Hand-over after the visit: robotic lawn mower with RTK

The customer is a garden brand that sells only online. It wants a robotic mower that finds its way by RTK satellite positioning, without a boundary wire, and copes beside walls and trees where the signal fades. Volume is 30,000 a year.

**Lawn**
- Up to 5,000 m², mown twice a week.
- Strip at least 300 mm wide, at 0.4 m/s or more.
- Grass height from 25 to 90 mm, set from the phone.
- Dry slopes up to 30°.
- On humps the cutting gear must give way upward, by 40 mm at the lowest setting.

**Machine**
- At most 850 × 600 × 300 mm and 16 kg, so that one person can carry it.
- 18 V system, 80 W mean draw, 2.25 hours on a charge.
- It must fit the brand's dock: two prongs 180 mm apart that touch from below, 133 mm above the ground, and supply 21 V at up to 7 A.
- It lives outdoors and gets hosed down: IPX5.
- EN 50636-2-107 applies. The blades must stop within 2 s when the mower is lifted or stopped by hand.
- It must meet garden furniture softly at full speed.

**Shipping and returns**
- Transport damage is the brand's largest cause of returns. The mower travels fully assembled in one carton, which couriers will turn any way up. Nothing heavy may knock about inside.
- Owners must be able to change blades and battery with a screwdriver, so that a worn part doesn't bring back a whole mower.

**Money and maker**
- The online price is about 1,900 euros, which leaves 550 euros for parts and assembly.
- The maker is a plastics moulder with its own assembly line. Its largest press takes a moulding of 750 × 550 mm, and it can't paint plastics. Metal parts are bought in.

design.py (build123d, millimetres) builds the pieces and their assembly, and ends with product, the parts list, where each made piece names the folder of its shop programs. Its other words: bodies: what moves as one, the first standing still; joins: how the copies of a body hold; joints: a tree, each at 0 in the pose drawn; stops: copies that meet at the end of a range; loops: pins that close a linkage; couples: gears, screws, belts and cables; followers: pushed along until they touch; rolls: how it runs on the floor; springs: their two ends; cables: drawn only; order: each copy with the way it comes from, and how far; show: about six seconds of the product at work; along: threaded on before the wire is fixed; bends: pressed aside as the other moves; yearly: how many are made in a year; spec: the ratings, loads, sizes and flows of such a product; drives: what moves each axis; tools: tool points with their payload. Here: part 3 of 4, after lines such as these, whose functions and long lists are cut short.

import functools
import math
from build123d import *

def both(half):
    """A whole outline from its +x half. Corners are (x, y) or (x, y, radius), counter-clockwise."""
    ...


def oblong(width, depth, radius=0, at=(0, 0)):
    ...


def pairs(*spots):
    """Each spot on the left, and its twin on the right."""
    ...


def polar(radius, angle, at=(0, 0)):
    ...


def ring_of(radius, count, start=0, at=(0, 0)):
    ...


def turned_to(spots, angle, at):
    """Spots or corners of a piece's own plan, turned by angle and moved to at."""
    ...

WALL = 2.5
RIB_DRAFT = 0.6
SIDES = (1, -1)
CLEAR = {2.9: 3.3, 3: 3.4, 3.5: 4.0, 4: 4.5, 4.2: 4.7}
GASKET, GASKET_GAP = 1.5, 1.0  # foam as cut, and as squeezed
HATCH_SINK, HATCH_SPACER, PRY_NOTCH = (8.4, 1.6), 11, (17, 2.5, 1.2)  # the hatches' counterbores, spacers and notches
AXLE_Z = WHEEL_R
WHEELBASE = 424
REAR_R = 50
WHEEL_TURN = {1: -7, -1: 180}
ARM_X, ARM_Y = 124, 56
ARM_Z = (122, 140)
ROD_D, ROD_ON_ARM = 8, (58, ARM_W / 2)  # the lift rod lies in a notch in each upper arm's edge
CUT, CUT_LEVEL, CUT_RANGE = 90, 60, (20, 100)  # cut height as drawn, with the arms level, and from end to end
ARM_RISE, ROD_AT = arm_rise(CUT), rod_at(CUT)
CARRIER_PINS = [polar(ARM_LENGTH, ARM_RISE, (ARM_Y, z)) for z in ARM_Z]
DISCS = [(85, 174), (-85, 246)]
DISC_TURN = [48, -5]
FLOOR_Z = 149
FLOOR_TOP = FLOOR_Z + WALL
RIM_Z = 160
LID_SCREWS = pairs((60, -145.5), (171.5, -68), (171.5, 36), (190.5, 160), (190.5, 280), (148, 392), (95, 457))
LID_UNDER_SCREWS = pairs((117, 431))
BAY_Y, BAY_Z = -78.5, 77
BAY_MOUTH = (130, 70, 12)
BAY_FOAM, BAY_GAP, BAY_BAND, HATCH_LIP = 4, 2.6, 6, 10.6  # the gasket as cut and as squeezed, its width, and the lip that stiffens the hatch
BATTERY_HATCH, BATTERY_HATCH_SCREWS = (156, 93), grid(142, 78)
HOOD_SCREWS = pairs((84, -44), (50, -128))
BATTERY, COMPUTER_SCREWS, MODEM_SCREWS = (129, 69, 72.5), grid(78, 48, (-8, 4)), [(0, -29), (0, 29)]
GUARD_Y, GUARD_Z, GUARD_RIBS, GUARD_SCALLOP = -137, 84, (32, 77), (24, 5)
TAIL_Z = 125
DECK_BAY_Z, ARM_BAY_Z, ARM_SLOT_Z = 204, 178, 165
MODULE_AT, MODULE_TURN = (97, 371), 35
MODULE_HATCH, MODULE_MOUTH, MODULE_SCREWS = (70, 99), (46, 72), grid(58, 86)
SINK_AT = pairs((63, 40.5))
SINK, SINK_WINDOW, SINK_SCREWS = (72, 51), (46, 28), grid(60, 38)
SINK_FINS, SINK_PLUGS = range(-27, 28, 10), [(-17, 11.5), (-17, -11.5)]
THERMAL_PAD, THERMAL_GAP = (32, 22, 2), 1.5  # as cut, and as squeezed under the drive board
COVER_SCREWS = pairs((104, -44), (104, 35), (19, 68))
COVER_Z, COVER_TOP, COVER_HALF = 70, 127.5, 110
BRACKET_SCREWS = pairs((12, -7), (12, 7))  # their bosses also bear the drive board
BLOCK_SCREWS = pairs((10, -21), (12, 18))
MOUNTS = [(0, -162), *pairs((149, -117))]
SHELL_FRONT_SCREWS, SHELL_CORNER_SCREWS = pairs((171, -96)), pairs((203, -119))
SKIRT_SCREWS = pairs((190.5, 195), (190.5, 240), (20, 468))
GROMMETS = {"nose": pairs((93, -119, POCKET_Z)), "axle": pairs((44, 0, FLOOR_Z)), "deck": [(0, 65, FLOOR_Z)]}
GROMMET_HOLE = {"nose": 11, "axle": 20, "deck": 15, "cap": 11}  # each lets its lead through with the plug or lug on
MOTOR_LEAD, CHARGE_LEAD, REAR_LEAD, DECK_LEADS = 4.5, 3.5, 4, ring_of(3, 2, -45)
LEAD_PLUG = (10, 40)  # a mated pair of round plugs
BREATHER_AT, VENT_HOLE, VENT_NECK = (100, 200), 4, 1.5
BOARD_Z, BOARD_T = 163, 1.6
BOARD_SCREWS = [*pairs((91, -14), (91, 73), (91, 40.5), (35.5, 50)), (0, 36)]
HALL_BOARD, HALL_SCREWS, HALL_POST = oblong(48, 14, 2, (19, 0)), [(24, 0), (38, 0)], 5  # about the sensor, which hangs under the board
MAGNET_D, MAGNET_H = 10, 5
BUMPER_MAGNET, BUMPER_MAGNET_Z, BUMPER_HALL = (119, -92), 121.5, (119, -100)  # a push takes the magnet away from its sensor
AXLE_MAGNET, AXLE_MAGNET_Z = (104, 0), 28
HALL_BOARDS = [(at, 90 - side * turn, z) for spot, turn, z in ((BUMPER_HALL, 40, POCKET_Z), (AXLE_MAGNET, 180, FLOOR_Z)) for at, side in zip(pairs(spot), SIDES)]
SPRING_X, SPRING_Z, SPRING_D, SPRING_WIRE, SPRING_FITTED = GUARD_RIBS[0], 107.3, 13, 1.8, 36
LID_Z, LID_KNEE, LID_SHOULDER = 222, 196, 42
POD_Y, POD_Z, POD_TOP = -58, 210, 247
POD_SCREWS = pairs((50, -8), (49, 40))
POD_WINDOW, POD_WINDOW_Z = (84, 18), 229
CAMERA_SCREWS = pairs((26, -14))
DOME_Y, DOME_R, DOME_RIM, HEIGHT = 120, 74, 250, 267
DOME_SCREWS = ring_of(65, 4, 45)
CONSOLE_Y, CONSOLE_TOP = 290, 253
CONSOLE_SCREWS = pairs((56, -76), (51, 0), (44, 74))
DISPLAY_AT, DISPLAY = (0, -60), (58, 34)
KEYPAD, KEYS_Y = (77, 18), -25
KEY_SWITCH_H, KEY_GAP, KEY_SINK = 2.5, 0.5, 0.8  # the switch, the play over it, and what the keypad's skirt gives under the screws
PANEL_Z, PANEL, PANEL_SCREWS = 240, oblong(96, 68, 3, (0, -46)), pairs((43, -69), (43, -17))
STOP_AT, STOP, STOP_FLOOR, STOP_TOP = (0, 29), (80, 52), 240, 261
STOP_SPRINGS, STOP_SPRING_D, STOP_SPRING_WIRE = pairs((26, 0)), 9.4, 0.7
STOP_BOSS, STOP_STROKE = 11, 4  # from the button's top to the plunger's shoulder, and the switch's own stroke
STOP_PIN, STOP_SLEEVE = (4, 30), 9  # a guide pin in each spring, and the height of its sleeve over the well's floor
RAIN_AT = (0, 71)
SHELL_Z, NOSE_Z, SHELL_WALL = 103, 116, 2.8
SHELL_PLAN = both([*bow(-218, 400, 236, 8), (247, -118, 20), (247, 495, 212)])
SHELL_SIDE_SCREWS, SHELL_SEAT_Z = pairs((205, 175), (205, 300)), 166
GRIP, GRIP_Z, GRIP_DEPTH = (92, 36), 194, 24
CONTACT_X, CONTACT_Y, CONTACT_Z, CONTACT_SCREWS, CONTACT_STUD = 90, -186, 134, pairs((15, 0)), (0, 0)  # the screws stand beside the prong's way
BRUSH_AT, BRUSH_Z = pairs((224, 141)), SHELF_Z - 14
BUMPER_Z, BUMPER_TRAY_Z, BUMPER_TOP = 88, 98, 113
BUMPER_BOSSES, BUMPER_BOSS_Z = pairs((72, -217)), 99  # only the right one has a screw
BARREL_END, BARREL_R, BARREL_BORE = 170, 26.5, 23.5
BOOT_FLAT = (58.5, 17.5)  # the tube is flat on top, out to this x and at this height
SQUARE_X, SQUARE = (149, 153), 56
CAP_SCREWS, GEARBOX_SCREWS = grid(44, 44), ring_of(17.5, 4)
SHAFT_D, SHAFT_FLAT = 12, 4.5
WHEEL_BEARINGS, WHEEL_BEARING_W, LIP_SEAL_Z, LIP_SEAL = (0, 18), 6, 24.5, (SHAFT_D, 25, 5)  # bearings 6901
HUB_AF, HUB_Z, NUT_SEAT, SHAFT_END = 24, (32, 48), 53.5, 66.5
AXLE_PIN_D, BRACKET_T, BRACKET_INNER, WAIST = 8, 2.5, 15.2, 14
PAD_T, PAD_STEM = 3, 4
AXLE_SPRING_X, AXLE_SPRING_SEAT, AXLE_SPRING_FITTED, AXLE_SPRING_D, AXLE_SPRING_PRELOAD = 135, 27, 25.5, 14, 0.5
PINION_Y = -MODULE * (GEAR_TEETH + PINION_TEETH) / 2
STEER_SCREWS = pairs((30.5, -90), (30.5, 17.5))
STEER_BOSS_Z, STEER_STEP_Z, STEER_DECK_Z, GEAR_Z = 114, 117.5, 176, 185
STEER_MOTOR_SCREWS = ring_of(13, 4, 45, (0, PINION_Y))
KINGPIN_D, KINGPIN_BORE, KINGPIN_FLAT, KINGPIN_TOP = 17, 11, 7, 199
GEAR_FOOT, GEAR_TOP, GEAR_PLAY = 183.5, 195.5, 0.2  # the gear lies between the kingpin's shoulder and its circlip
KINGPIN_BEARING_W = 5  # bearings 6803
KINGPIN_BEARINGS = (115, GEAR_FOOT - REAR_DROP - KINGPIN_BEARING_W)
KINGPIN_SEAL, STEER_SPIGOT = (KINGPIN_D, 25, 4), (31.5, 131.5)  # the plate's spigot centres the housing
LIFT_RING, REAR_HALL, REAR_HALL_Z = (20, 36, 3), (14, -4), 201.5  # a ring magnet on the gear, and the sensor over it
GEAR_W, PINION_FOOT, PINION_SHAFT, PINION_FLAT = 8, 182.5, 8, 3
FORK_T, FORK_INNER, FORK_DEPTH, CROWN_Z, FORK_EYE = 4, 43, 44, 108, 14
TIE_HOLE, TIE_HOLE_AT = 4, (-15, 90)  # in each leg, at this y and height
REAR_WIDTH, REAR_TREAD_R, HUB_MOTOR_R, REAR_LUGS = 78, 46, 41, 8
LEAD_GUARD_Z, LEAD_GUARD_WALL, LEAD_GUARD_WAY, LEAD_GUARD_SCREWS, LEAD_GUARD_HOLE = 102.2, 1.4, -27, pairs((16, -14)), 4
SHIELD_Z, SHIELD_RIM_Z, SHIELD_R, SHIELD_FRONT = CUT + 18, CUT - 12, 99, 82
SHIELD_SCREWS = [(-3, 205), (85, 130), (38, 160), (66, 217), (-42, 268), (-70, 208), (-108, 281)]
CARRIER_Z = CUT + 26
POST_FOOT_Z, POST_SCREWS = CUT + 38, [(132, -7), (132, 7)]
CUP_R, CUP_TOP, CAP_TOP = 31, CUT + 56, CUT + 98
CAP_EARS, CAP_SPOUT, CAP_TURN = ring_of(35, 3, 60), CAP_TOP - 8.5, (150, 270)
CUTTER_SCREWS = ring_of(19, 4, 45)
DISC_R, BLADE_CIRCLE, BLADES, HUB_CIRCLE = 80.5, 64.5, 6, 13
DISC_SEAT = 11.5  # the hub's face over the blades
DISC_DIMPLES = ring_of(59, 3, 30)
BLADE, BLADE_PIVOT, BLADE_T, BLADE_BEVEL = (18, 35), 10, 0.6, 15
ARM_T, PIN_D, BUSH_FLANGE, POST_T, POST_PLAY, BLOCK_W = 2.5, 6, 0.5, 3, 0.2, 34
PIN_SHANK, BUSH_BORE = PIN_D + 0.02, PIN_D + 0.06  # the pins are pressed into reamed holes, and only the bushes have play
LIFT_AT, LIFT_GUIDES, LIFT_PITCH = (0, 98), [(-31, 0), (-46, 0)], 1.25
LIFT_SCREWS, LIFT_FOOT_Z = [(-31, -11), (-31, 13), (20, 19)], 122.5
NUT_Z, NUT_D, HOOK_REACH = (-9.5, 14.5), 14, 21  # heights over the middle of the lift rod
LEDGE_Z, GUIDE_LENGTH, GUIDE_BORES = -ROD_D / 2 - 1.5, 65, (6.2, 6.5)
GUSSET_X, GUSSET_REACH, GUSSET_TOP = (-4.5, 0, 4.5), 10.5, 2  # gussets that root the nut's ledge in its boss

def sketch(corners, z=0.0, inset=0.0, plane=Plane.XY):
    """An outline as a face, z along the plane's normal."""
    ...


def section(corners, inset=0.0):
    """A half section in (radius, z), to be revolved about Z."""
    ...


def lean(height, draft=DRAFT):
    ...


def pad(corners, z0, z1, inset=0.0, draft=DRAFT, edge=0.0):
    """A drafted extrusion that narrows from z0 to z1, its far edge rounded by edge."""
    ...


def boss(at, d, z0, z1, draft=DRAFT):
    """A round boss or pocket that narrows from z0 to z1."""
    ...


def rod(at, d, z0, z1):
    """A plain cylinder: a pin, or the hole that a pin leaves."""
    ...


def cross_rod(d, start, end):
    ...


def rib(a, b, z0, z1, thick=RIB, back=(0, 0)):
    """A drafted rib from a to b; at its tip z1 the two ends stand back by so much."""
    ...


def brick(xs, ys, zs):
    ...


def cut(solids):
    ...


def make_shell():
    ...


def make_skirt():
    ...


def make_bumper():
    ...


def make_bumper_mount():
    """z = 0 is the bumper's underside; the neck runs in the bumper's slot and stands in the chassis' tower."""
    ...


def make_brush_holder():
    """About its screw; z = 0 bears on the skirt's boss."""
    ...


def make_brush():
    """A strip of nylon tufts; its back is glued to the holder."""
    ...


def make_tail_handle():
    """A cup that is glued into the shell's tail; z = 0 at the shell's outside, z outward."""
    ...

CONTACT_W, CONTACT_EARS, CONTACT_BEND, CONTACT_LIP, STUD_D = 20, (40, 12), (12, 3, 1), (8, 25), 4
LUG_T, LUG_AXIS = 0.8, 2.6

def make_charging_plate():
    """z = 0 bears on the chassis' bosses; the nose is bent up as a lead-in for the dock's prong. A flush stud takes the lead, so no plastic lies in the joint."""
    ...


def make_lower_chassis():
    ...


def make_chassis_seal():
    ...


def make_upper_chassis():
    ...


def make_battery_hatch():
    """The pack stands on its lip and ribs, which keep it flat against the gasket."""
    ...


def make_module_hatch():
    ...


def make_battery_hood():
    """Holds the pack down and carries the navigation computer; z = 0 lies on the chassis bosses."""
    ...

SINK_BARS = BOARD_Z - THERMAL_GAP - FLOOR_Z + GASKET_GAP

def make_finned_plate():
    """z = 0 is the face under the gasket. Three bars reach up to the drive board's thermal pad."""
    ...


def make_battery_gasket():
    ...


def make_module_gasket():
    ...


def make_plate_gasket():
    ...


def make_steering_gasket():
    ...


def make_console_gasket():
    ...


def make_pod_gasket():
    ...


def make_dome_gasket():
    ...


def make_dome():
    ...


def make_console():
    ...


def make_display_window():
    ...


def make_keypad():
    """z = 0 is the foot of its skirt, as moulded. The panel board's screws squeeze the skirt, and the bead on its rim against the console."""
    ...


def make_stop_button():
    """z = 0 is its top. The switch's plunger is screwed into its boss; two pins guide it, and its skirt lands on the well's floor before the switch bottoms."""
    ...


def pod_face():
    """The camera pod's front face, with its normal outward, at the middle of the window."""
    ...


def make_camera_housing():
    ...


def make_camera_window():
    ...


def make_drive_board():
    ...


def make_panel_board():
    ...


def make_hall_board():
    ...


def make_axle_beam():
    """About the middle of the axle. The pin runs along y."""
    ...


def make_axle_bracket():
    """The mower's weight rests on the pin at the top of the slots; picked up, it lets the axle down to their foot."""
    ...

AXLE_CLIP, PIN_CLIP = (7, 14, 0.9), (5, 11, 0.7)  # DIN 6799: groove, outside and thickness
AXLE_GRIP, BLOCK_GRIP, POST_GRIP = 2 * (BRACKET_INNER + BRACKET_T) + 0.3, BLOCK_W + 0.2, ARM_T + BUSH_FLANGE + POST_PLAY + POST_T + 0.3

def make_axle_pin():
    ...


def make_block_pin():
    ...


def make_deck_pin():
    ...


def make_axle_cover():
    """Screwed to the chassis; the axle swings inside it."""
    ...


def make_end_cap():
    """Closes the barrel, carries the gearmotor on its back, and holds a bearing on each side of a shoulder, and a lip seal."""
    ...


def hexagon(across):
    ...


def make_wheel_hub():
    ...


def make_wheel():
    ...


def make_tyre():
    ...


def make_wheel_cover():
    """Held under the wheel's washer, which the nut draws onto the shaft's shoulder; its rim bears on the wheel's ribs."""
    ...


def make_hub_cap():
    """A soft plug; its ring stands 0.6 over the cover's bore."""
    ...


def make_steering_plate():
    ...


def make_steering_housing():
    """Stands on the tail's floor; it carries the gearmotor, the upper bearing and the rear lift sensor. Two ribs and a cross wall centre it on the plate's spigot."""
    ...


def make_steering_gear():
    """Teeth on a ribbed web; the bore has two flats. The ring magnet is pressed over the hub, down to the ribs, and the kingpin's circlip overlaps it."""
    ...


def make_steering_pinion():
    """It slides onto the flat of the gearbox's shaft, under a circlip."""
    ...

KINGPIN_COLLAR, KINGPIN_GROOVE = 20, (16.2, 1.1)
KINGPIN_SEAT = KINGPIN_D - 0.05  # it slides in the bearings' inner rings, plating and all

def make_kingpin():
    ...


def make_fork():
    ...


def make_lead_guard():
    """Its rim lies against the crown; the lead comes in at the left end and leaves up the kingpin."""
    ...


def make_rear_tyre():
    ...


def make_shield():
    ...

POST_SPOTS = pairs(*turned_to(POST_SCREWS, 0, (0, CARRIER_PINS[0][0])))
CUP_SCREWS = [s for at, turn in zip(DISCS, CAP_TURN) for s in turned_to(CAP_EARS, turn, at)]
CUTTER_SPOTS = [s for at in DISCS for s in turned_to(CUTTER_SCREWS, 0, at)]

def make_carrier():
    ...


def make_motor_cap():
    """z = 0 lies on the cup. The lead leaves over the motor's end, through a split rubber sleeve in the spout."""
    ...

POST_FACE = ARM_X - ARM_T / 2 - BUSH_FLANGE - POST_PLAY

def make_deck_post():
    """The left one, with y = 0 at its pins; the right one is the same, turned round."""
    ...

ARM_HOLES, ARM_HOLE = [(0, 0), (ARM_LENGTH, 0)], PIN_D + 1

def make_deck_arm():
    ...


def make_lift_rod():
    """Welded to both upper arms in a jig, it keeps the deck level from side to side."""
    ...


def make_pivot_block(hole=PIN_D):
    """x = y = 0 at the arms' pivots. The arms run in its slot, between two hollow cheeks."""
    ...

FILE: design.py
def make_lift_nut():
    """z = 0 is the middle of the lift rod. The ledge bears the hanger right under the rod and catches the falling deck; the eye on the guide pin keeps the nut from turning."""
    (foot, top), guide = NUT_Z, LIFT_GUIDES[0]
    with BuildPart() as nut:
        add([boss((0, 0), NUT_D, foot, top), boss(guide, 11.5, foot, LEDGE_Z), pad(oblong(-guide[0], 9, 0, (guide[0] / 2, 0)), foot, LEDGE_Z),
             pad(oblong(NUT_D - 1, HOOK_REACH, 2, (0, HOOK_REACH / 2)), foot, LEDGE_Z)])
        add([rib((x, 0), (x, GUSSET_REACH), LEDGE_Z, GUSSET_TOP, WALL, (0, GUSSET_REACH - WALL)) for x in GUSSET_X])
        cut([rod((0, 0), 8, foot - 1, top + 1), rod(guide, GUIDE_BORES[1], foot - 1, top + 1)])
    return nut.part


def hanger_mouth():
    """The gap between the hanger's jaws, in which the lift rod moves to and fro."""
    jaw, back, far = ROD_D / 2, NUT_D / 2 + 0.4, 3 * HOOK_REACH
    gap = [(back, 0.05 - jaw), (far, 0.05 - jaw - lean(far - back, RIB_DRAFT)), (far, jaw + 0.2 + lean(far - back, RIB_DRAFT)), (back, jaw + 0.2)]
    return Solid.extrude(sketch(gap, -60, 0, Plane.YZ), (70, 0, 0))


def make_lift_hanger():
    """z = 0 is the middle of the lift rod. It rises off the nut when the deck floats. Its long sleeve slides on a plain pin and carries no moment; it doesn't touch the screw."""
    (guide, second), jaw, back = LIFT_GUIDES, ROD_D / 2, GUSSET_REACH + 0.5
    plate = [(second[0] - 6, -6, 5), (-12, -6, 3), (-8, back, 1), (7, back, 1), (7, HOOK_REACH, 2), (guide[0] - 6, HOOK_REACH, 2), (guide[0] - 6, 6, 1), (second[0] - 6, 6, 5)]
    with BuildPart() as hanger:
        add([pad(plate, LEDGE_Z, 0.1 - jaw), boss(guide, 11.4, LEDGE_Z, NUT_Z[1]), pad(oblong(22, HOOK_REACH - 5.4, 1, (guide[0] + 6, HOOK_REACH / 2 + 2.3)), -jaw - 1, jaw + WALL + 0.2)])
        cut([hanger_mouth(), *[rod(at, d, LEDGE_Z - 1, NUT_Z[1] + 1) for at, d in zip(LIFT_GUIDES, GUIDE_BORES)]])
    return hanger.part


HUB_FLANGE, HUB_BODY, HUB_PILOT, HUB_BORE = (36, 6), (20, 13.5), (13, 2), 8
HUB_KEY, HUB_KEYWAY = 2, HUB_BORE / 2 + 1  # for a key DIN 6885 2 x 2
HUB_SCREWS = ring_of(HUB_CIRCLE, 3, -30)


def make_disc_hub():
    """z = 0 is the face that the disc is screwed to. A key drives it, and a screw in the shaft's end draws it against the shaft's shoulder."""
    (flange, thick), (body, height), (spigot, proud) = HUB_FLANGE, HUB_BODY, HUB_PILOT
    with BuildPart() as hub:
        revolve(section([(HUB_BORE / 2, -proud), (spigot / 2 - 0.5, -proud), (spigot / 2, 0.5 - proud), (spigot / 2, 0), (flange / 2, 0), (flange / 2, thick), (body / 2, thick), (body / 2, height - 0.5), (body / 2 - 0.5, height),
                         (HUB_BORE / 2 + 0.5, height), (HUB_BORE / 2, height - 0.5)]))
        with Locations(*[(*s, thick) for s in HUB_SCREWS]):
            Hole(2, thick)
        cut(brick((0, HUB_KEYWAY), (-HUB_KEY / 2, HUB_KEY / 2), (-proud - 1, height + 1)))
    return hub.part


BLADE_SPOTS, BEAD_Z = ring_of(BLADE_CIRCLE, BLADES), 0.9


def make_disc():
    """z = 0 is the underside of the blades, which ride on a bead."""
    rim, seat, pocket = 1.6, DISC_SEAT, HUB_PILOT[0] / 2
    with BuildPart() as disc:
        revolve(section([(0, 3), (8.4, 3, 1.5), (8.8, seat - WALL), (24, seat - WALL), (52, rim), (BLADE_CIRCLE - 4, rim), (BLADE_CIRCLE - 3, BEAD_Z), (BLADE_CIRCLE + 3, BEAD_Z), (BLADE_CIRCLE + 4, rim),
                         (DISC_R - 0.05, rim, 0.8), (DISC_R, rim + 4), (DISC_R - 2, rim + 4), (DISC_R - 2.2, rim + WALL), (52.3, rim + WALL), (24.3, seat), (pocket + 0.1, seat), (pocket, 3 + WALL), (0, 3 + WALL)]))
        add([boss(s, 10, rim + 1, BEAD_Z + 6) for s in BLADE_SPOTS])
        cut([boss((0, 0), 4, 2.5, 3.6, 30), *[boss(s, 3.6, rim - 0.5, rim + 0.6, 30) for s in DISC_DIMPLES]])
        with Locations(*BLADE_SPOTS):
            Cylinder(2.5, 20, mode=Mode.SUBTRACT)
        with Locations(*HUB_SCREWS):
            Cylinder(CLEAR[4] / 2, 30, mode=Mode.SUBTRACT)
    return disc.part


BLADE_OUTLINE = both([(BLADE[0] / 2 - 4, -BLADE_PIVOT, 0.6), (BLADE[0] / 2, 9 - BLADE_PIVOT, 1), (BLADE[0] / 2, BLADE[1] - BLADE_PIVOT, 0.6)])
BLADE_HOLE = 5.7


def make_blade():
    """Both long edges are ground, on the side that faces the grass."""
    half, land = BLADE[0] / 2, BLADE_T / math.tan(math.radians(BLADE_BEVEL))
    with BuildPart() as blade:
        extrude(sketch(BLADE_OUTLINE), BLADE_T, (0, 0, 1))
        extrude(section([(half - land, 0), (half, BLADE_T), (-half, BLADE_T), (land - half, 0)]), 30, both=True, mode=Mode.INTERSECT)
        Cylinder(BLADE_HOLE / 2, 4, mode=Mode.SUBTRACT)
    return blade.part


# ---- Bought parts, modelled simply
def ring(bore, outside, height):
    with BuildPart() as part:
        with BuildSketch():
            Circle(outside / 2)
            Circle(bore / 2, mode=Mode.SUBTRACT)
        extrude(amount=height)
    return part.part


def turned(profile, *holes):
    with BuildPart() as part:
        revolve(section(profile))
        if holes:
            cut(list(holes))
    return part.part


def cross_recess(head, top):
    return [pad(oblong(*size), top + 0.1, top - 0.22 * head, 0, 8) for size in ((0.56 * head, 0.15 * head), (0.15 * head, 0.56 * head))]


@functools.cache
def tapping_screw(d, length):
    head, top = 1.9 * d, 0.83 * d
    return turned([(0, top), (0.33 * head, top), (head / 2, 0.55 * top), (head / 2, 0), (d / 2, 0), (d / 2, 0.8 * d - length), (0.1 * d, -length), (0, -length)], *cross_recess(head, top))


@functools.cache
def pan_screw(d, length):
    """ISO 7045."""
    head, top = {3: (5.6, 2.4), 4: (8, 3.1), 5: (9.5, 3.7)}[d]
    return turned([(0, top), (0.3 * head, top), (head / 2, 0.45 * top), (head / 2, 0), (d / 2, 0), (d / 2, 0.12 * d - length), (0.38 * d, -length), (0, -length)], *cross_recess(head, top))


def make_blade_screw():
    """z = 0 is its shoulder, on which the blade swings."""
    return turned([(0, 3.4), (2.6, 3.4), (4.3, 2.1), (4.3, 1.2), (2.75, 1.2), (2.75, 0), (2, 0), (2, -5.5), (1.6, -6), (0, -6)], *cross_recess(8.6, 3.4))


def nut(d, across, height, collar=0.0):
    with BuildPart() as part:
        extrude(sketch(hexagon(across)), height, (0, 0, 1))
        revolve(section([(d / 2, 0), (across / 2, 0), (0.6 * across, 1.1), (0.6 * across, height - 1.1), (across / 2, height), (d / 2, height)]), mode=Mode.INTERSECT)
        if collar:
            revolve(section([(d / 2, height), (6.1, height), (5.2, height + collar), (d / 2, height + collar)]))
    return part.part


def panel_nut(d, across):
    with BuildPart() as part:
        extrude(sketch(hexagon(across)), -3, (0, 0, 1))
        Cylinder(d / 2, 10, mode=Mode.SUBTRACT)
    return part.part


def clip(groove, outside, thick):
    """A retaining clip, open toward +x."""
    with BuildPart() as part:
        add(ring(groove, outside, thick))
        cut(brick((0, outside), (-0.42 * min(groove, 6), 0.42 * min(groove, 6)), (-1, 2)))
    return part.part


def o_ring(bore, cord):
    with BuildPart() as part:
        Torus((bore + cord) / 2, cord / 2)
    return part.part


def flanged_bush(bore, outside, length, flange, thick):
    """z = 0 under the flange; the bush runs toward -z."""
    return turned([(bore / 2, thick), (flange / 2, thick), (flange / 2, 0), (outside / 2, 0), (outside / 2, -length), (bore / 2, -length)])


def grommet(hole, squeeze, lip, *bores):
    """For a wall of 2.5 from z = 0 up. It is drawn stretched over its leads, before the hole squeezes it."""
    neck = hole / 2 + squeeze
    return turned([(0, -2), (lip, -2, 1), (lip, 0), (neck, 0), (neck, WALL), (neck + 0.7, WALL), (hole / 2, WALL + 2), (0, WALL + 2)], *[rod(at, d, -3, WALL + 3) for at, d in bores])


def make_axle_boot():
    """Bellows from the floor, z = 0, down to the axle. Each end buttons into its hole like a grommet, and the motor's plug passes through."""
    hole, seat = GROMMET_HOLE["axle"] / 2, AXLE_Z + BOOT_FLAT[1] - FLOOR_Z
    bore, neck, lip, inside = hole - 1.5, hole + 0.35, hole + 3, seat - WALL - 0.2
    folds = [(bore + 3 * (k % 2), -3 + (seat + 6) * k / 6) for k in range(7)]
    return turned([(bore, WALL + 2), *folds, (bore, inside - 2), (hole - 0.3, inside - 2), (hole + 1, inside), (neck, inside), (neck, seat), (lip, seat), (lip, seat + 2),
                   *[(r + 1.6, z) for r, z in folds[::-1]], (lip, -2), (lip, 0), (neck, 0), (neck, WALL), (hole + 1, WALL), (hole - 0.3, WALL + 2)])


def make_lead_sleeve():
    """z = 0 under its flange."""
    return flanged_bush(MOTOR_LEAD, GROMMET_HOLE["cap"] + 1, 3.4, GROMMET_HOLE["cap"] + 3, 1.5)


def make_lead_plug(lead):
    """A plug and its socket with their coupling nut, about the middle of the pair."""
    r, half = LEAD_PLUG[0] / 2, LEAD_PLUG[1] / 2
    end = [(r, 6), (r - 0.6, 6.5), (r - 0.6, half - 7), (lead / 2 + 0.8, half), (lead / 2, half)]
    return turned([*end, *[(x, -z) for x, z in end[::-1]]])


def make_cable_tie():
    with BuildPart() as tie:
        add([ring(CHARGE_LEAD, CHARGE_LEAD + 2, 2.5), brick((CHARGE_LEAD / 2 + 0.4, CHARGE_LEAD / 2 + 4), (-2, 2), (-0.8, 3.3))])
    return tie.part


def make_fork_tie():
    """It goes through the fork's leg and round the rear motor's lead."""
    back = TIE_HOLE_AT[0] - 1.55
    loop = [(FORK_INNER, -21.2, 0.3), (FORK_INNER + FORK_T, -21.2), (61.5, -22.4, 2.4), (61.5, back, 2.4), (FORK_INNER, back, 0.3)]
    with BuildPart() as tie:
        extrude(sketch(loop, 0, -1), 1.25, both=True)
        add(brick((54, 58), (-26, -22.5), (-2, 2)))
        extrude(sketch(loop), 3, both=True, mode=Mode.SUBTRACT)
    return tie.part


def make_ring_lug():
    """About the stud; its barrel points along +y."""
    with BuildPart() as lug:
        add([ring(4.3, 8, LUG_T), brick((-2.2, 2.2), (3, 8), (0, LUG_T)), cross_rod(5, (0, 6, LUG_AXIS), (0, 14, LUG_AXIS))])
        cut(cross_rod(CHARGE_LEAD, (0, 7, LUG_AXIS), (0, 15, LUG_AXIS)))
    return lug.part


def dowel(d, length):
    return turned([(0, 0), (d / 2 - 0.4, 0), (d / 2, 0.4), (d / 2, length - 0.4), (d / 2 - 0.4, length), (0, length)])


def make_hub_screw():
    """ISO 7380."""
    return turned([(0, 2.2), (1.9, 2.2), (3.8, 0.4), (3.8, 0), (2, 0), (2, -9.5), (1.5, -10), (0, -10)], pad(hexagon(2.5), 3, 0.9, draft=0))


def make_kingpin_plug():
    """Two rings seal it in the kingpin's bore."""
    r = KINGPIN_BORE / 2
    return turned([(REAR_LEAD / 2, 0), *[(r + over, z) for over, z in ((-0.2, 0), (0.55, 1.5), (0.55, 4.5), (0, 6), (0.55, 7.5), (0.55, 10.5), (-0.2, 12))], (REAR_LEAD / 2, 12)])


def make_axle_nut():
    with BuildPart() as flange_nut:
        add(nut(10, 15, 10))
        revolve(section([(5, 0), (10.9, 0), (10.9, 1.5), (7.4, 3), (5, 3)]))
    return flange_nut.part

def buffer(d, height):
    """Of solid rubber, with a stem that is pushed into the chassis; z = 0 bears on the chassis."""
    return turned([(0, 4.5), (PAD_STEM / 2, 4.5), (PAD_STEM / 2, 0), (d / 2, 0), (d / 2, -height, 1), (0, -height)])


def make_vent_plug():
    neck = VENT_HOLE / 2 + 0.1
    return turned([(0, -1.5), (3.2, -1.5, 0.8), (3.2, 0), (neck, 0), (neck, VENT_NECK), (neck + 0.5, VENT_NECK), (neck - 0.3, 3), (0, 3)])


def make_wheel_gearbox():
    return turned([(6.05, -0.5), (9, -0.5), (9, 0), (21, 0), (21, -53), (2.5, -53), (2.5, -45), (14, -45), (14, -12), (6.05, -12)], *[rod(s, 3, -8, 1) for s in GEARBOX_SCREWS])


def make_wheel_shaft():
    """The gearbox's planet carrier with its output shaft."""
    with BuildPart() as shaft:
        revolve(section([(0, -44), (13.5, -44), (13.5, -12.2), (6, -12.2), (6, NUT_SEAT), (4, NUT_SEAT), (4, SHAFT_END - 0.6), (3.4, SHAFT_END), (0, SHAFT_END)]))
        cut(brick((SHAFT_FLAT, 8), (-8, 8), (HUB_Z[0], NUT_SEAT + 1)))
    return shaft.part


def motor_case(radius, top, foot):
    """A brushless motor's can with its stator, open for the rotor."""
    return turned([(2.5, top), (radius, top), (radius, foot, 1.5), (0, foot), (0, foot + 6), (0.5 * radius, foot + 6), (0.5 * radius, top - 6), (2.5, top - 6)])


def motor_rotor(radius, top, foot, tip):
    return turned([(0, tip), (2.45, tip), (2.45, top - 6.2), (0.5 * radius - 0.4, top - 6.2), (0.5 * radius - 0.4, foot + 6.2), (0, foot + 6.2)])


def make_steering_gearbox():
    return turned([(4.05, 2), (7, 2), (7, 0), (16, 0), (16, -26), (2.5, -26), (2.5, -22), (10.5, -22), (10.5, -7), (4.05, -7)], *[rod(s, 3, -7, 1) for s in ring_of(13, 4, 45)])


def make_steering_shaft():
    r, groove = PINION_SHAFT / 2, GEAR_TOP - STEER_DECK_Z
    with BuildPart() as shaft:
        revolve(section([(0, -21), (10, -21), (10, -7.2), (r, -7.2), (r, groove), (3.8, groove), (3.8, groove + 0.9), (r, groove + 0.9), (r, groove + 2), (r - 0.5, groove + 2.5), (0, groove + 2.5)]))
        cut(brick((PINION_FLAT, 6), (-6, 6), (PINION_FOOT - STEER_DECK_Z, groove + 3)))
    return shaft.part


def make_hub_motor_axle():
    """Stator and gears on the fixed axle, along z; the flats sit in the fork, and the lead leaves by the +z end."""
    with BuildPart() as axle:
        revolve(section([(0, -61), (4.4, -61), (5, -60.4), (5, -FORK_INNER), (7, -FORK_INNER), (7, -30), (33, -30), (33, 30), (7, 30), (7, FORK_INNER), (5, FORK_INNER), (5, 60.4), (4.4, 61), (0, 61)]))
        cut([*[brick((-6, 6), (4 * s, 6 * s), (t * FORK_INNER, t * 62)) for s in SIDES for t in SIDES], rod((0, 0), 4.6, 34, 62), boss((0, 0), 7.6, 61.2, 53, 11)])
    return axle.part


def make_hub_motor_shell():
    half = REAR_WIDTH / 2
    return turned([(7.05, -half - 2), (14, -half - 2), (16, -half), (HUB_MOTOR_R, -half), (HUB_MOTOR_R, half), (16, half), (14, half + 2), (7.05, half + 2), (7.05, 30.2), (34, 30.2), (34, -30.2), (7.05, -30.2)])


def make_cutter_motor():
    """z = 0 is its flange; the lead leaves the boss on its end."""
    return turned([(5.05, -WALL), (11, -WALL), (11, 0), (26, 0), (26, 58, 2), (6, 58), (6, 63.6), (0, 63.6), (0, 50), (13, 50), (13, 9), (5.05, 9)], *[rod(s, 4, -1, 9) for s in CUTTER_SCREWS])


ROTOR_END = CUT + DISC_SEAT - HUB_PILOT[1] + 0.5 - CARRIER_Z - WALL


def make_cutter_rotor():
    """Its shaft has a shoulder, a fitted key and a tapped end, which stops short of the hub's end."""
    r, shoulder = HUB_BORE / 2 - 0.01, ROTOR_END - 0.5 + HUB_PILOT[1] + HUB_BODY[1]
    with BuildPart() as rotor:
        revolve(section([(2, ROTOR_END), (r - 0.5, ROTOR_END), (r, ROTOR_END + 0.5), (r, shoulder), (5, shoulder), (5, 9.2), (12.6, 9.2), (12.6, 49.8), (0, 49.8), (0, ROTOR_END + 11), (2, ROTOR_END + 11)]))
        add(brick((r - 1, HUB_KEYWAY - 0.2), (0.01 - HUB_KEY / 2, HUB_KEY / 2 - 0.01), (ROTOR_END + 3, shoulder - 2)))
    return rotor.part


def make_lift_motor():
    """A worm gearbox with its motor lying beside it; z = 0 stands on the chassis."""
    with BuildPart() as motor:
        extrude(sketch(oblong(38, 29, 3, (-5, -0.5))), 24, (0, 0, 1))
        extrude(sketch([(-36, -15, 4), (-22, -15), (10, -11), (10, 8), (25, 12, 3), (25, 23, 3), (10, 23, 3), (6, 13), (-24, 13), (-27, 18, 2), (-36, 18, 4)], 11), 2, (0, 0, 1))
        add([rod((0, 0), 12, -WALL, 1), cross_rod(24, (13, -2.5, 12.5), (62, -2.5, 12.5))])
        cut([rod((0, 0), 8.1, -4, 8), rod((0, 0), 20, 8, 16), *[rod(s, CLEAR[3.5], 10, 14) for s in LIFT_SCREWS]])
    return motor.part


LIFT_SCREW_END = LIFT_FOOT_Z - ARM_BAY_Z - WALL


def make_lift_screw():
    return turned([(0, LIFT_SCREW_END), (3.4, LIFT_SCREW_END), (4, LIFT_SCREW_END + 0.6), (4, 8.1), (9.5, 8.1), (9.5, 15.9), (0, 15.9)])


def make_stop_switch():
    """z = 0 is the floor of the console's well."""
    return turned([(4.05, 2), (10, 2), (10, 0), (8, 0), (8, -16), (0, -16), (0, -5 - STOP_STROKE), (6, -5 - STOP_STROKE), (6, -3), (4.05, -3)])


STOP_SHOULDER = STOP_TOP - STOP_BOSS - STOP_FLOOR


def make_stop_plunger():
    return turned([(0, -5), (5.8, -5), (5.8, -3), (4, -3), (4, STOP_SHOULDER), (2, STOP_SHOULDER), (2, STOP_SHOULDER + 7.4), (1.4, STOP_SHOULDER + 8), (0, STOP_SHOULDER + 8)])


def make_rain_sensor():
    with BuildPart() as sensor:
        revolve(section([(0, -8), (7, -8), (7, 0), (9, 0), (9, 1.5, 1), (0, 1.5)]))
        add([rod(s, 4, 1, 3) for s in pairs((4, 0))])
    return sensor.part


def make_battery():
    with BuildPart() as battery:
        extrude(sketch(oblong(*BATTERY[:2], BAY_MOUTH[2])), BATTERY[2], (0, 0, 1))
        add(brick((47, 59), (2, 22), (BATTERY[2] - 1, BATTERY[2] + 9)))  # its socket
    return battery.part


def make_battery_pad():
    with BuildPart() as foam:
        extrude(sketch(oblong(84, 60, 4, (-15, 0))), 3, (0, 0, 1))
    return foam.part


def make_computer():
    """A carrier board with its processor's heat sink, and the RTK receiver's can."""
    with BuildPart() as computer:
        extrude(sketch(oblong(86, 56, 3, (-8, 4))), BOARD_T, (0, 0, 1))
        add([brick((-40, 6), (-18, 26), (1, 8)), *[brick((x, x + 1.5), (-18, 26), (7, 18)) for x in range(-40, 6, 4)], brick((10, 26), (-16, 6), (1, 5)), brick((10, 26), (14, 22), (1, 8))])
        cut([rod(s, CLEAR[2.9], -1, 3) for s in COMPUTER_SCREWS])
    return computer.part


def make_modem():
    with BuildPart() as modem:
        extrude(sketch(oblong(38, 66, 3)), BOARD_T, (0, 0, 1))
        add([brick((-16, 16), (-22, 10), (1, 6)), brick((-8, 8), (14, 22), (1, 8))])
        cut([rod(s, CLEAR[2.9], -1, 3) for s in MODEM_SCREWS])
    return modem.part


def make_camera():
    """Two lenses, the time-of-flight sensor between them and a headlight at each end; z = 0 stands on the bosses."""
    axis = POD_WINDOW_Z - POD_Z - 8
    with BuildPart() as camera:
        extrude(sketch(oblong(86, 22, 3, (0, -32))), 22, (0, 0, 1))
        extrude(sketch(oblong(64, 16, 4, (0, -17))), 2, (0, 0, 1))
        add([*[cross_rod(d, (x, -42, axis), (x, -48, axis)) for x, d in pairs((22, 14), (36, 7))], brick((-8, 8), (-47, -42), (axis - 5, axis + 5))])
        cut([rod(s, CLEAR[2.9], -1, 3) for s in CAMERA_SCREWS])
    return camera.part


def make_antenna():
    return turned([(0, 0), (52, 0), (52, 8), (36, 10), (36, 22, 3), (0, 22)])


def slab(width, depth, height):
    with BuildPart() as part:
        Box(width, depth, height, align=(Align.CENTER, Align.CENTER, Align.MIN))
    return part.part


def down(spots, z):
    """Places for screws that point down, their heads bearing at z."""
    return [Pos(s[0], s[1], z) for s in spots]


def up(spots, z):
    return [Pos(s[0], s[1], z) * Rot(X=180) for s in spots]


def across(x, y, z, side):
    """A place whose z points along the mower's x, to that side."""
    return Pos(side * x, y, z) * Rot(Y=90 * side)


def on(places, *inner):
    """Each inner place, on each of the places."""
    return [place * one for place in places for one in inner]


def along(start, end, distance):
    """A place on a cable's straight run, so far from its start."""
    way = (Vector(end) - Vector(start)).normalized()
    return Plane(Vector(start) + way * distance, z_dir=way).location


def spout(k, radius):
    return (*polar(radius, CAP_TURN[k], DISCS[k]), CAP_SPOUT)


AXLE = Pos(0, 0, AXLE_Z)
ENDS = [across(BARREL_END, 0, AXLE_Z, side) for side in SIDES]
WHEELS = [end * Rot(Z=WHEEL_TURN[side]) for end, side in zip(ENDS, SIDES)]
TAIL_AT = Pos(0, WHEELBASE)
STEER_MOTOR = Pos(0, WHEELBASE + PINION_Y, STEER_DECK_Z)
REAR_AXLE = across(0, WHEELBASE, REAR_R, 1)
ARMS = [Plane((side * ARM_X, ARM_Y, z), x_dir=(0, *polar(1, ARM_RISE)), z_dir=(1, 0, 0)).location for z in ARM_Z[::-1] for side in SIDES]
ARM_BUSHES = [arm * Pos(eye) * Rot(X=90 + 90 * side) * Pos(Z=ARM_T / 2) for arm, side in zip(ARMS, SIDES * 2) for eye in ARM_HOLES]
CUTTERS = down(DISCS, CARRIER_Z + WALL)
SPINNING = [Pos(*at, CUT) * Rot(Z=turn) for at, turn in zip(DISCS, DISC_TURN)]
BLADE_AT = [s for at, turn in zip(DISCS, DISC_TURN) for s in turned_to(BLADE_SPOTS, turn, at)]
LIFT = Pos(*LIFT_AT, ARM_BAY_Z + WALL)
HATCH_DROP = WALL + GASKET_GAP
BATTERY_HATCH_AT = Pos(0, BAY_Y, BAY_Z - BAY_GAP - WALL)
MODULE_HATCH_AT = Pos(*MODULE_AT, TAIL_Z - HATCH_DROP) * Rot(Z=MODULE_TURN)
SINKS = [Pos(*at, FLOOR_Z - GASKET_GAP) * Rot(Z=90 - 90 * side) for at, side in zip(SINK_AT, SIDES)]
HALLS = [Pos(*at, z + WALL + HALL_POST) * Rot(Z=angle) for at, angle, z in HALL_BOARDS] + [TAIL_AT * Pos(*REAR_HALL, REAR_HALL_Z)]
HOOD, POD_AT, DOME_AT, CONSOLE_AT = Pos(0, BAY_Y, RIM_Z), Pos(0, POD_Y, POD_Z), Pos(0, DOME_Y, LID_Z), Pos(0, CONSOLE_Y, LID_Z)
PANEL_AT, STOP_WELL = Pos(0, CONSOLE_Y, PANEL_Z), Pos(0, CONSOLE_Y + STOP_AT[1], STOP_FLOOR)
CONTACTS = down(pairs((CONTACT_X, CONTACT_Y)), CONTACT_Z)
STUDS = on(CONTACTS, Pos(CONTACT_STUD))
BRUSHES = down(BRUSH_AT, BRUSH_Z)
CAPS = [Pos(*at, CUP_TOP) * Rot(Z=turn) for at, turn in zip(DISCS, CAP_TURN)]
SPRING_Y = GUARD_Y - 1.2
STOP_SPRING_FITTED = STOP_TOP - WALL - STOP_FLOOR
GRIP_Y = SHELL_PLAN[3][1] - lean(GRIP_Z - GRIP[1] / 2 - 3 - SHELL_Z, 1.5)
AXLE_PIN_Y = AXLE_GRIP / 2
LOOM_Z = 212  # the looms run between the roof of the deck's bay and the upper chassis
GUARD_AXIS = CROWN_Z - REAR_LEAD / 2 - 0.3
# The runs of the leads that carry a plug or a tie
REAR_RUN = [(0, WHEELBASE, LOOM_Z), (-56, 300, LOOM_Z)]
CUTTER_RUNS = [[spout(0, 68), (39, 146, 141)], [spout(1, 58), (24, 168, 142)]]
REAR_PLUG_AT, CUTTER_PLUG_AT = 68, 50
NOSE_RUN = [(GROMMETS["nose"][0][0], -146, 108), (*GROMMETS["nose"][0][:2], 108)]


def make_bumper_spring():
    """6.5 active coils of this wire give 10 N/mm. It is 37.2 long when free, which preloads it to 12 N."""
    return ring(SPRING_D - 2 * SPRING_WIRE, SPRING_D, SPRING_FITTED)


def make_stop_spring():
    return ring(STOP_SPRING_D - 2 * STOP_SPRING_WIRE, STOP_SPRING_D, STOP_SPRING_FITTED)


if __name__ == "__main__":
    hatch_screw, short_screw, long_screw, board_screw = tapping_screw(3.5, 13), tapping_screw(3.5, 9.5), tapping_screw(3.5, 16), tapping_screw(2.9, 9.5)
    hall_screw, magnet, vent_plug, small_clip = tapping_screw(2.9, 6.5), turned([(0, 0), (MAGNET_D / 2, 0), (MAGNET_D / 2, MAGNET_H), (0, MAGNET_H)]), make_vent_plug(), clip(*PIN_CLIP)

    def copies(piece, places):
        return [place * piece for place in places]

    assembly = Compound(children=[
        Location() * make_lower_chassis(),  # Lower chassis-1
        Pos(Z=FLOOR_TOP) * make_chassis_seal(),  # Chassis seal-1
        Location() * make_upper_chassis(),  # Upper chassis-1
        *copies(long_screw, down(LID_SCREWS, RIM_Z + WALL)),  # Lid screw
        *copies(tapping_screw(3.5, 22), up(LID_UNDER_SCREWS, FLOOR_Z)),  # Tail screw
        Location() * make_shell(),  # Shell-1
        *copies(tapping_screw(4.2, 25), up(SHELL_FRONT_SCREWS, FLOOR_Z)),  # Shell front screw
        *copies(tapping_screw(4.2, 13), up(SHELL_CORNER_SCREWS, FLOOR_Z)),  # Shell corner screw
        *copies(tapping_screw(4.2, 32), up(SHELL_SIDE_SCREWS, FLOOR_Z - WALL)),  # Shell side screw
        Plane((0, GRIP_Y, GRIP_Z), x_dir=(1, 0, 0), z_dir=(0, 1, 0)).location * make_tail_handle(),  # Tail handle-1
        *copies(make_charging_plate(), CONTACTS),  # Charging plate
        *copies(short_screw, on(CONTACTS, *up(CONTACT_SCREWS, -1))),  # Contact screw
        *copies(turned([(0, 0), (STUD_D / 2, 0), (STUD_D / 2, 10), (0, 10)]), on(STUDS, Pos(Z=-CONTACT_BEND[2]))),  # Contact stud
        *copies(make_ring_lug(), STUDS),  # Ring lug
        *copies(ring(4.3, 9, 0.5), on(STUDS, Pos(Z=LUG_T))),  # Contact washer
        *copies(nut(STUD_D, 7, 3.2), on(STUDS, Pos(Z=LUG_T + 0.5))),  # Contact nut
        Location() * make_skirt(),  # Skirt-1
        *copies(hatch_screw, up(SKIRT_SCREWS, FLOOR_Z - WALL)),  # Skirt screw
        *copies(make_brush_holder(), BRUSHES),  # Brush holder
        *copies(make_brush(), on(BRUSHES, Pos(0, -20, 0))),  # Brush
        *copies(hatch_screw, on(BRUSHES, *up([(0, 0)], -WALL))),  # Brush screw
        Location() * make_bumper(),  # Bumper-1
        *copies(magnet, down(pairs(BUMPER_MAGNET), BUMPER_MAGNET_Z)),  # Bumper magnet
        *copies(short_screw, up(BUMPER_BOSSES[1:], BUMPER_BOSS_Z)),  # Bumper screw
        *copies(make_bumper_spring(), [Pos(x, SPRING_Y, SPRING_Z) * Rot(X=90) for x, in pairs((SPRING_X,))]),  # Bumper spring
        *copies(make_bumper_mount(), down(MOUNTS, BUMPER_TRAY_Z)),  # Bumper mount
        *copies(tapping_screw(4.2, 19), up(MOUNTS, BUMPER_TRAY_Z - 2.5)),  # Mount screw
        BATTERY_HATCH_AT * make_battery_hatch(),  # Battery hatch-1
        BATTERY_HATCH_AT * Pos(Z=WALL) * make_battery_gasket(),  # Battery gasket-1
        *copies(hatch_screw, on([BATTERY_HATCH_AT], *up(BATTERY_HATCH_SCREWS, HATCH_SINK[1]))),  # Battery hatch screw
        BATTERY_HATCH_AT * Pos(Z=HATCH_LIP) * make_battery(),  # Battery-1
        BATTERY_HATCH_AT * Pos(Z=HATCH_LIP + BATTERY[2]) * make_battery_pad(),  # Battery pad-1
        HOOD * make_battery_hood(),  # Battery hood-1
        *copies(short_screw, down(HOOD_SCREWS, RIM_Z + WALL)),  # Hood screw
        HOOD * Pos(Z=WALL + 7) * make_computer(),  # Navigation computer-1
        *copies(board_screw, on([HOOD], *down(COMPUTER_SCREWS, WALL + 7 + BOARD_T))),  # Computer screw
        MODULE_HATCH_AT * make_module_hatch(),  # Module hatch-1
        MODULE_HATCH_AT * Pos(Z=WALL) * make_module_gasket(),  # Module gasket-1
        *copies(hatch_screw, on([MODULE_HATCH_AT], *up(MODULE_SCREWS, HATCH_SINK[1]))),  # Module hatch screw
        MODULE_HATCH_AT * Pos(Z=11.5) * make_modem(),  # Modem-1
        *copies(board_screw, on([MODULE_HATCH_AT], *down(MODEM_SCREWS, 11.5 + BOARD_T))),  # Modem screw
        *copies(make_finned_plate(), SINKS),  # Finned plate
        *copies(make_plate_gasket(), SINKS),  # Plate gasket
        *copies(hatch_screw, on(SINKS, *up(SINK_SCREWS, -3))),  # Plate screw
        *copies(vent_plug, on(SINKS, *down(SINK_PLUGS, -3))),  # Vent plug
        Pos(*BREATHER_AT, LID_Z) * Rot(X=180) * vent_plug,  # Breather-1
        *copies(slab(*THERMAL_PAD), on(SINKS, Pos(4, 0, SINK_BARS))),  # Thermal pad
        Pos(Z=BOARD_Z) * make_drive_board(),  # Drive board-1
        *copies(board_screw, down(BOARD_SCREWS, BOARD_Z + BOARD_T)),  # Board screw
        *copies(make_hall_board(), HALLS),  # Hall board
        *copies(hall_screw, on(HALLS, *down(HALL_SCREWS, BOARD_T))),  # Hall screw
        *copies(grommet(GROMMET_HOLE["nose"], 0.5, 10, ((0, 0), CHARGE_LEAD)), [Pos(s) for s in GROMMETS["nose"]]),  # Nose grommet
        *copies(make_axle_boot(), [Pos(s) for s in GROMMETS["axle"]]),  # Axle boot
        Pos(GROMMETS["deck"][0]) * grommet(GROMMET_HOLE["deck"], 0.65, 9.5, *[(at, MOTOR_LEAD) for at in DECK_LEADS]),  # Deck grommet-1
        POD_AT * make_camera_housing(),  # Camera housing-1
        POD_AT * make_pod_gasket(),  # Pod gasket-1
        POD_AT * pod_face().location * make_camera_window(),  # Camera window-1
        *copies(hatch_screw, on([POD_AT], *up(POD_SCREWS, -WALL))),  # Pod screw
        POD_AT * Pos(Z=8) * make_camera(),  # Camera-1
        *copies(board_screw, on([POD_AT], *down(CAMERA_SCREWS, 10))),  # Camera screw
        DOME_AT * make_dome(),  # Dome-1
        DOME_AT * make_dome_gasket(),  # Dome gasket-1
        DOME_AT * make_antenna(),  # Antenna-1
        *copies(hatch_screw, on([DOME_AT], *up(DOME_SCREWS, -WALL))),  # Dome screw
        CONSOLE_AT * make_console(),  # Console-1
        CONSOLE_AT * make_console_gasket(),  # Console gasket-1
        *copies(hatch_screw, on([CONSOLE_AT], *up(CONSOLE_SCREWS, -WALL))),  # Console screw
        Pos(0, CONSOLE_Y + DISPLAY_AT[1], CONSOLE_TOP - 1) * make_display_window(),  # Display window-1
        PANEL_AT * make_panel_board(),  # Panel board-1
        *copies(board_screw, on([PANEL_AT], *up(PANEL_SCREWS, 0))),  # Panel screw
        PANEL_AT * Pos(*DISPLAY_AT, BOARD_T) * slab(64, 38, 8),  # Display-1
        PANEL_AT * Pos(0, KEYS_Y, BOARD_T - KEY_SINK) * make_keypad(),  # Keypad-1
        STOP_WELL * make_stop_switch(),  # Stop switch-1
        STOP_WELL * Pos(Z=-WALL) * panel_nut(16, 19),  # Switch nut-1
        STOP_WELL * make_stop_plunger(),  # Stop plunger-1
        STOP_WELL * Pos(Z=STOP_TOP - STOP_FLOOR) * make_stop_button(),  # Stop button-1
        *copies(dowel(*STOP_PIN), on([STOP_WELL], *down(STOP_SPRINGS, STOP_SPRING_FITTED - STOP_PIN[1]))),  # Stop pin
        *copies(make_stop_spring(), on([STOP_WELL], *down(STOP_SPRINGS, 0))),  # Stop spring
        Pos(0, CONSOLE_Y + RAIN_AT[1], CONSOLE_TOP) * make_rain_sensor(),  # Rain sensor-1
        Pos(0, CONSOLE_Y + RAIN_AT[1], CONSOLE_TOP - WALL) * panel_nut(14, 17),  # Sensor nut-1
        AXLE * make_axle_bracket(),  # Axle bracket-1
        *copies(tapping_screw(4.2, 13), up(BRACKET_SCREWS, FLOOR_Z - BRACKET_T)),  # Bracket screw
        AXLE * Pos(Y=AXLE_PIN_Y) * Rot(X=-90) * make_axle_pin(),  # Axle pin-1
        AXLE * Pos(Y=-AXLE_PIN_Y - 0.02) * Rot(X=90) * Rot(Z=90) * clip(*AXLE_CLIP),  # Axle clip-1
        *copies(buffer(10, PAD_T), down(pairs((SQUARE_X[0], 0)), FLOOR_Z)),  # Axle stop
        Location() * make_axle_cover(),  # Axle cover-1
        *copies(hatch_screw, up(COVER_SCREWS, COVER_TOP - WALL)),  # Cover screw
        AXLE * make_axle_beam(),  # Axle beam-1
        *copies(flanged_bush(AXLE_PIN_D + 0.1, AXLE_PIN_D + 2.02, 8, 15, 1), [AXLE * Pos(Y=s * WAIST) * Rot(X=-90 * s) for s in SIDES]),  # Axle bush
        *copies(magnet, on([AXLE], *down(pairs(AXLE_MAGNET), AXLE_MAGNET_Z))),  # Axle magnet
        *copies(buffer(AXLE_SPRING_D, AXLE_SPRING_FITTED + AXLE_SPRING_PRELOAD), down(pairs((AXLE_SPRING_X, 0)), AXLE_Z + AXLE_SPRING_SEAT + AXLE_SPRING_FITTED)),  # Axle spring
        *copies(make_end_cap(), ENDS),  # End cap
        *copies(o_ring(47, 1.5), on(ENDS, Pos(Z=-0.6))),  # Barrel O-ring
        *copies(long_screw, on(ENDS, *down(CAP_SCREWS, 3))),  # End cap screw
        *copies(make_wheel_gearbox(), ENDS),  # Wheel gearbox
        *copies(motor_case(18, -53, -108), ENDS),  # Wheel motor
        *copies(motor_rotor(18, -53, -108, -44.5), ENDS),  # Wheel rotor
        *copies(make_wheel_shaft(), WHEELS),  # Wheel shaft
        *copies(pan_screw(3, 8), on(ENDS, *down(GEARBOX_SCREWS, 3))),  # Gearbox screw
        *copies(ring(16.2, 24, WHEEL_BEARING_W), on(ENDS, *[Pos(Z=z) for z in WHEEL_BEARINGS])),  # Wheel bearing outer ring
        *copies(ring(SHAFT_D, 15.8, WHEEL_BEARING_W), on(ENDS, *[Pos(Z=z) for z in WHEEL_BEARINGS])),  # Wheel bearing inner ring
        *copies(ring(*LIP_SEAL), on(ENDS, Pos(Z=LIP_SEAL_Z))),  # Lip seal
        *copies(make_wheel_hub(), WHEELS),  # Wheel hub
        *copies(make_wheel(), WHEELS),  # Wheel
        *copies(make_tyre(), WHEELS),  # Tyre
        *copies(make_wheel_cover(), WHEELS),  # Wheel cover
        *copies(ring(8.4, 24, 2), on(WHEELS, Pos(Z=NUT_SEAT))),  # Wheel washer
        *copies(nut(8, 13, 6.8, 2.4), on(WHEELS, Pos(Z=NUT_SEAT + 2))),  # Wheel nut
        *copies(make_hub_cap(), WHEELS),  # Hub cap
        TAIL_AT * make_steering_plate(),  # Steering plate-1
        TAIL_AT * Pos(Z=TAIL_Z - GASKET_GAP) * make_steering_gasket(),  # Steering gasket-1
        TAIL_AT * make_steering_housing(),  # Steering housing-1
        *copies(o_ring(4, 1), on([TAIL_AT], *down(STEER_SCREWS, TAIL_Z + WALL - 0.4))),  # Screw O-ring
        *copies(long_screw, on([TAIL_AT], *up(STEER_SCREWS, TAIL_Z - HATCH_DROP))),  # Steering screw
        STEER_MOTOR * make_steering_gearbox(),  # Steering gearbox-1
        STEER_MOTOR * motor_case(14, -26, -58),  # Steering motor-1
        STEER_MOTOR * motor_rotor(14, -26, -58, -21.5),  # Steering rotor-1
        STEER_MOTOR * make_steering_shaft(),  # Steering shaft-1
        *copies(pan_screw(3, 8), on([TAIL_AT], *down(STEER_MOTOR_SCREWS, STEER_DECK_Z + WALL))),  # Steering motor screw
        TAIL_AT * Pos(Y=PINION_Y) * make_steering_pinion(),  # Steering pinion-1
        TAIL_AT * Pos(0, PINION_Y, GEAR_TOP + 0.05) * clip(7.6, 11, 0.8),  # Pinion circlip-1
        TAIL_AT * make_steering_gear(),  # Steering gear-1
        TAIL_AT * Pos(Z=GEAR_Z + GEAR_W - 1) * ring(*LIFT_RING),  # Lift ring-1
        TAIL_AT * Pos(Z=KINGPIN_BEARINGS[0] + KINGPIN_BEARING_W + WALL) * ring(KINGPIN_SEAT, *KINGPIN_SEAL[1:]),  # Kingpin seal-1
        *copies(ring(20.3, 26, KINGPIN_BEARING_W), [TAIL_AT * Pos(Z=z) for z in KINGPIN_BEARINGS]),  # Kingpin bearing outer ring
        *copies(ring(KINGPIN_D, 19.9, KINGPIN_BEARING_W), [TAIL_AT * Pos(Z=z) for z in KINGPIN_BEARINGS]),  # Kingpin bearing inner ring
        TAIL_AT * make_kingpin(),  # Kingpin-1
        TAIL_AT * Pos(Z=KINGPIN_TOP - 13) * make_kingpin_plug(),  # Kingpin plug-1
        TAIL_AT * Pos(Z=GEAR_TOP + 0.05) * clip(KINGPIN_GROOVE[0], 21, 1),  # Kingpin circlip-1
        TAIL_AT * make_fork(),  # Fork-1
        TAIL_AT * make_lead_guard(),  # Lead guard-1
        *copies(board_screw, on([TAIL_AT], *down(LEAD_GUARD_SCREWS, CROWN_Z + FORK_T))),  # Guard screw
        REAR_AXLE * make_hub_motor_axle(),  # Hub motor axle-1
        REAR_AXLE * make_hub_motor_shell(),  # Hub motor shell-1
        REAR_AXLE * Rot(Z=180 / REAR_LUGS) * make_rear_tyre(),  # Rear tyre-1
        *copies(ring(10.5, 20, 2), [across(FORK_INNER + FORK_T, WHEELBASE, REAR_R, s) for s in SIDES]),  # Axle washer
        *copies(make_axle_nut(), [across(FORK_INNER + FORK_T + 2, WHEELBASE, REAR_R, s) for s in SIDES]),  # Axle nut
        TAIL_AT * Pos(Z=TIE_HOLE_AT[1]) * make_fork_tie(),  # Fork tie-1
        along(*NOSE_RUN, 10) * make_cable_tie(),  # Cable tie-1
        along(*REAR_RUN, REAR_PLUG_AT) * make_lead_plug(REAR_LEAD),  # Rear plug-1
        *copies(make_lead_plug(MOTOR_LEAD), [along(*run, CUTTER_PLUG_AT) for run in CUTTER_RUNS]),  # Cutter plug
        *copies(make_pivot_block(), down(pairs((ARM_X, ARM_Y)), 0)),  # Pivot block
        *copies(hatch_screw, on(down(pairs((ARM_X, ARM_Y)), 0), *up(BLOCK_SCREWS, FLOOR_Z - WALL))),  # Block screw
        *copies(make_deck_arm(), on(ARMS, Pos(Z=-ARM_T / 2))),  # Deck arm
        *copies(flanged_bush(BUSH_BORE, ARM_HOLE + 0.02, ARM_T - 0.1, 11, BUSH_FLANGE), ARM_BUSHES),  # Arm bush
        *copies(make_block_pin(), [across(ARM_X + BLOCK_GRIP / 2, ARM_Y, z, s) for z in ARM_Z[::-1] for s in SIDES]),  # Block pin
        *copies(small_clip, [across(ARM_X - BLOCK_GRIP / 2 - 0.72, ARM_Y, z, s) * Rot(Z=90 + 90 * s) for z in ARM_Z[::-1] for s in SIDES]),  # Block clip
        *copies(make_deck_pin(), [across(ARM_X + ARM_T / 2 + 0.15, y, z, s) for y, z in CARRIER_PINS[::-1] for s in SIDES]),  # Deck pin
        *copies(small_clip, [across(POST_FACE - POST_T - 0.87, y, z, s) * Rot(Z=90 * s) for y, z in CARRIER_PINS[::-1] for s in SIDES]),  # Deck clip
        across(0, *ROD_AT, 1) * make_lift_rod(),  # Lift rod-1
        LIFT * make_lift_motor(),  # Lift motor-1
        LIFT * Pos(Z=-0.6) * o_ring(12, 1.5),  # Lift O-ring-1
        LIFT * make_lift_screw(),  # Lift screw-1
        *copies(hatch_screw, on([LIFT], *down(LIFT_SCREWS, 13))),  # Lift motor screw
        *copies(dowel(6, GUIDE_LENGTH), down(turned_to(LIFT_GUIDES, 0, LIFT_AT), LIFT_FOOT_Z)),  # Lift guide
        Pos(*LIFT_AT, ROD_AT[1]) * make_lift_nut(),  # Lift nut-1
        Pos(*LIFT_AT, ROD_AT[1]) * make_lift_hanger(),  # Lift hanger-1
        Location() * make_carrier(),  # Carrier-1

        *copies(make_deck_post(), [Pos(Y=CARRIER_PINS[0][0]) * Rot(Z=90 - 90 * s) for s in SIDES]),  # Deck post
        *copies(hatch_screw, down(POST_SPOTS, POST_FOOT_Z + POST_T)),  # Post screw
        *copies(make_cutter_motor(), CUTTERS),  # Cutter motor
        *copies(o_ring(46, 1.5), on(CUTTERS, Pos(Z=-0.6))),  # Flange O-ring
        *copies(make_cutter_rotor(), [c * Rot(Z=turn) for c, turn in zip(CUTTERS, DISC_TURN)]),  # Cutter rotor
        *copies(pan_screw(4, 10), up(CUTTER_SPOTS, CARRIER_Z)),  # Cutter screw
        *copies(o_ring(57, 1.5), down(DISCS, CUP_TOP - 0.6)),  # Cup O-ring
        *copies(make_motor_cap(), CAPS),  # Motor cap
        *copies(make_lead_sleeve(), on(CAPS, across(CUP_R - 1, 0, CAP_SPOUT - CUP_TOP, 1))),  # Lead sleeve
        *copies(hatch_screw, down(CUP_SCREWS, CUP_TOP + WALL)),  # Cap screw
        Location() * make_shield(),  # Shield-1
        *copies(hatch_screw, up(SHIELD_SCREWS, SHIELD_Z)),  # Shield screw
        *copies(make_disc_hub(), on(SPINNING, Pos(Z=DISC_SEAT))),  # Disc hub
        *copies(ring(4.3, 12, 1), on(SPINNING, Pos(Z=DISC_SEAT - HUB_PILOT[1] - 1))),  # Hub washer
        *copies(make_hub_screw(), on(SPINNING, *up([(0, 0)], DISC_SEAT - HUB_PILOT[1] - 1))),  # Hub screw
        *copies(make_disc(), SPINNING),  # Disc
        *copies(pan_screw(4, 8), on(SPINNING, *up(HUB_SCREWS, DISC_SEAT - WALL))),  # Disc screw
        *copies(turned([(2, 0), (2.5, 0), (2.5, -6), (2, -6)]), down(BLADE_AT, CUT + BEAD_Z + 6)),  # Blade insert
        *copies(make_blade(), down(BLADE_AT, CUT)),  # Blade
        *copies(make_blade_screw(), up(BLADE_AT, CUT + BEAD_Z)),  # Blade screw
    ])

# ---- The product
BLACK, SATIN, GREY, ORANGE = "#1b1b1d plastic", "#303033 plastic", "#c8cacd plastic", "#f8602a plastic"
X, Y, Z = [1, 0, 0], [0, 1, 0], [0, 0, 1]
ABOVE, BELOW, AHEAD, BEHIND, OUT = [0, 0, 1], [0, 0, -1], [0, -1, 0], [0, 1, 0], {1: [1, 0, 0], 2: [-1, 0, 0]}
HANDS = {1: "left", 2: "right"}
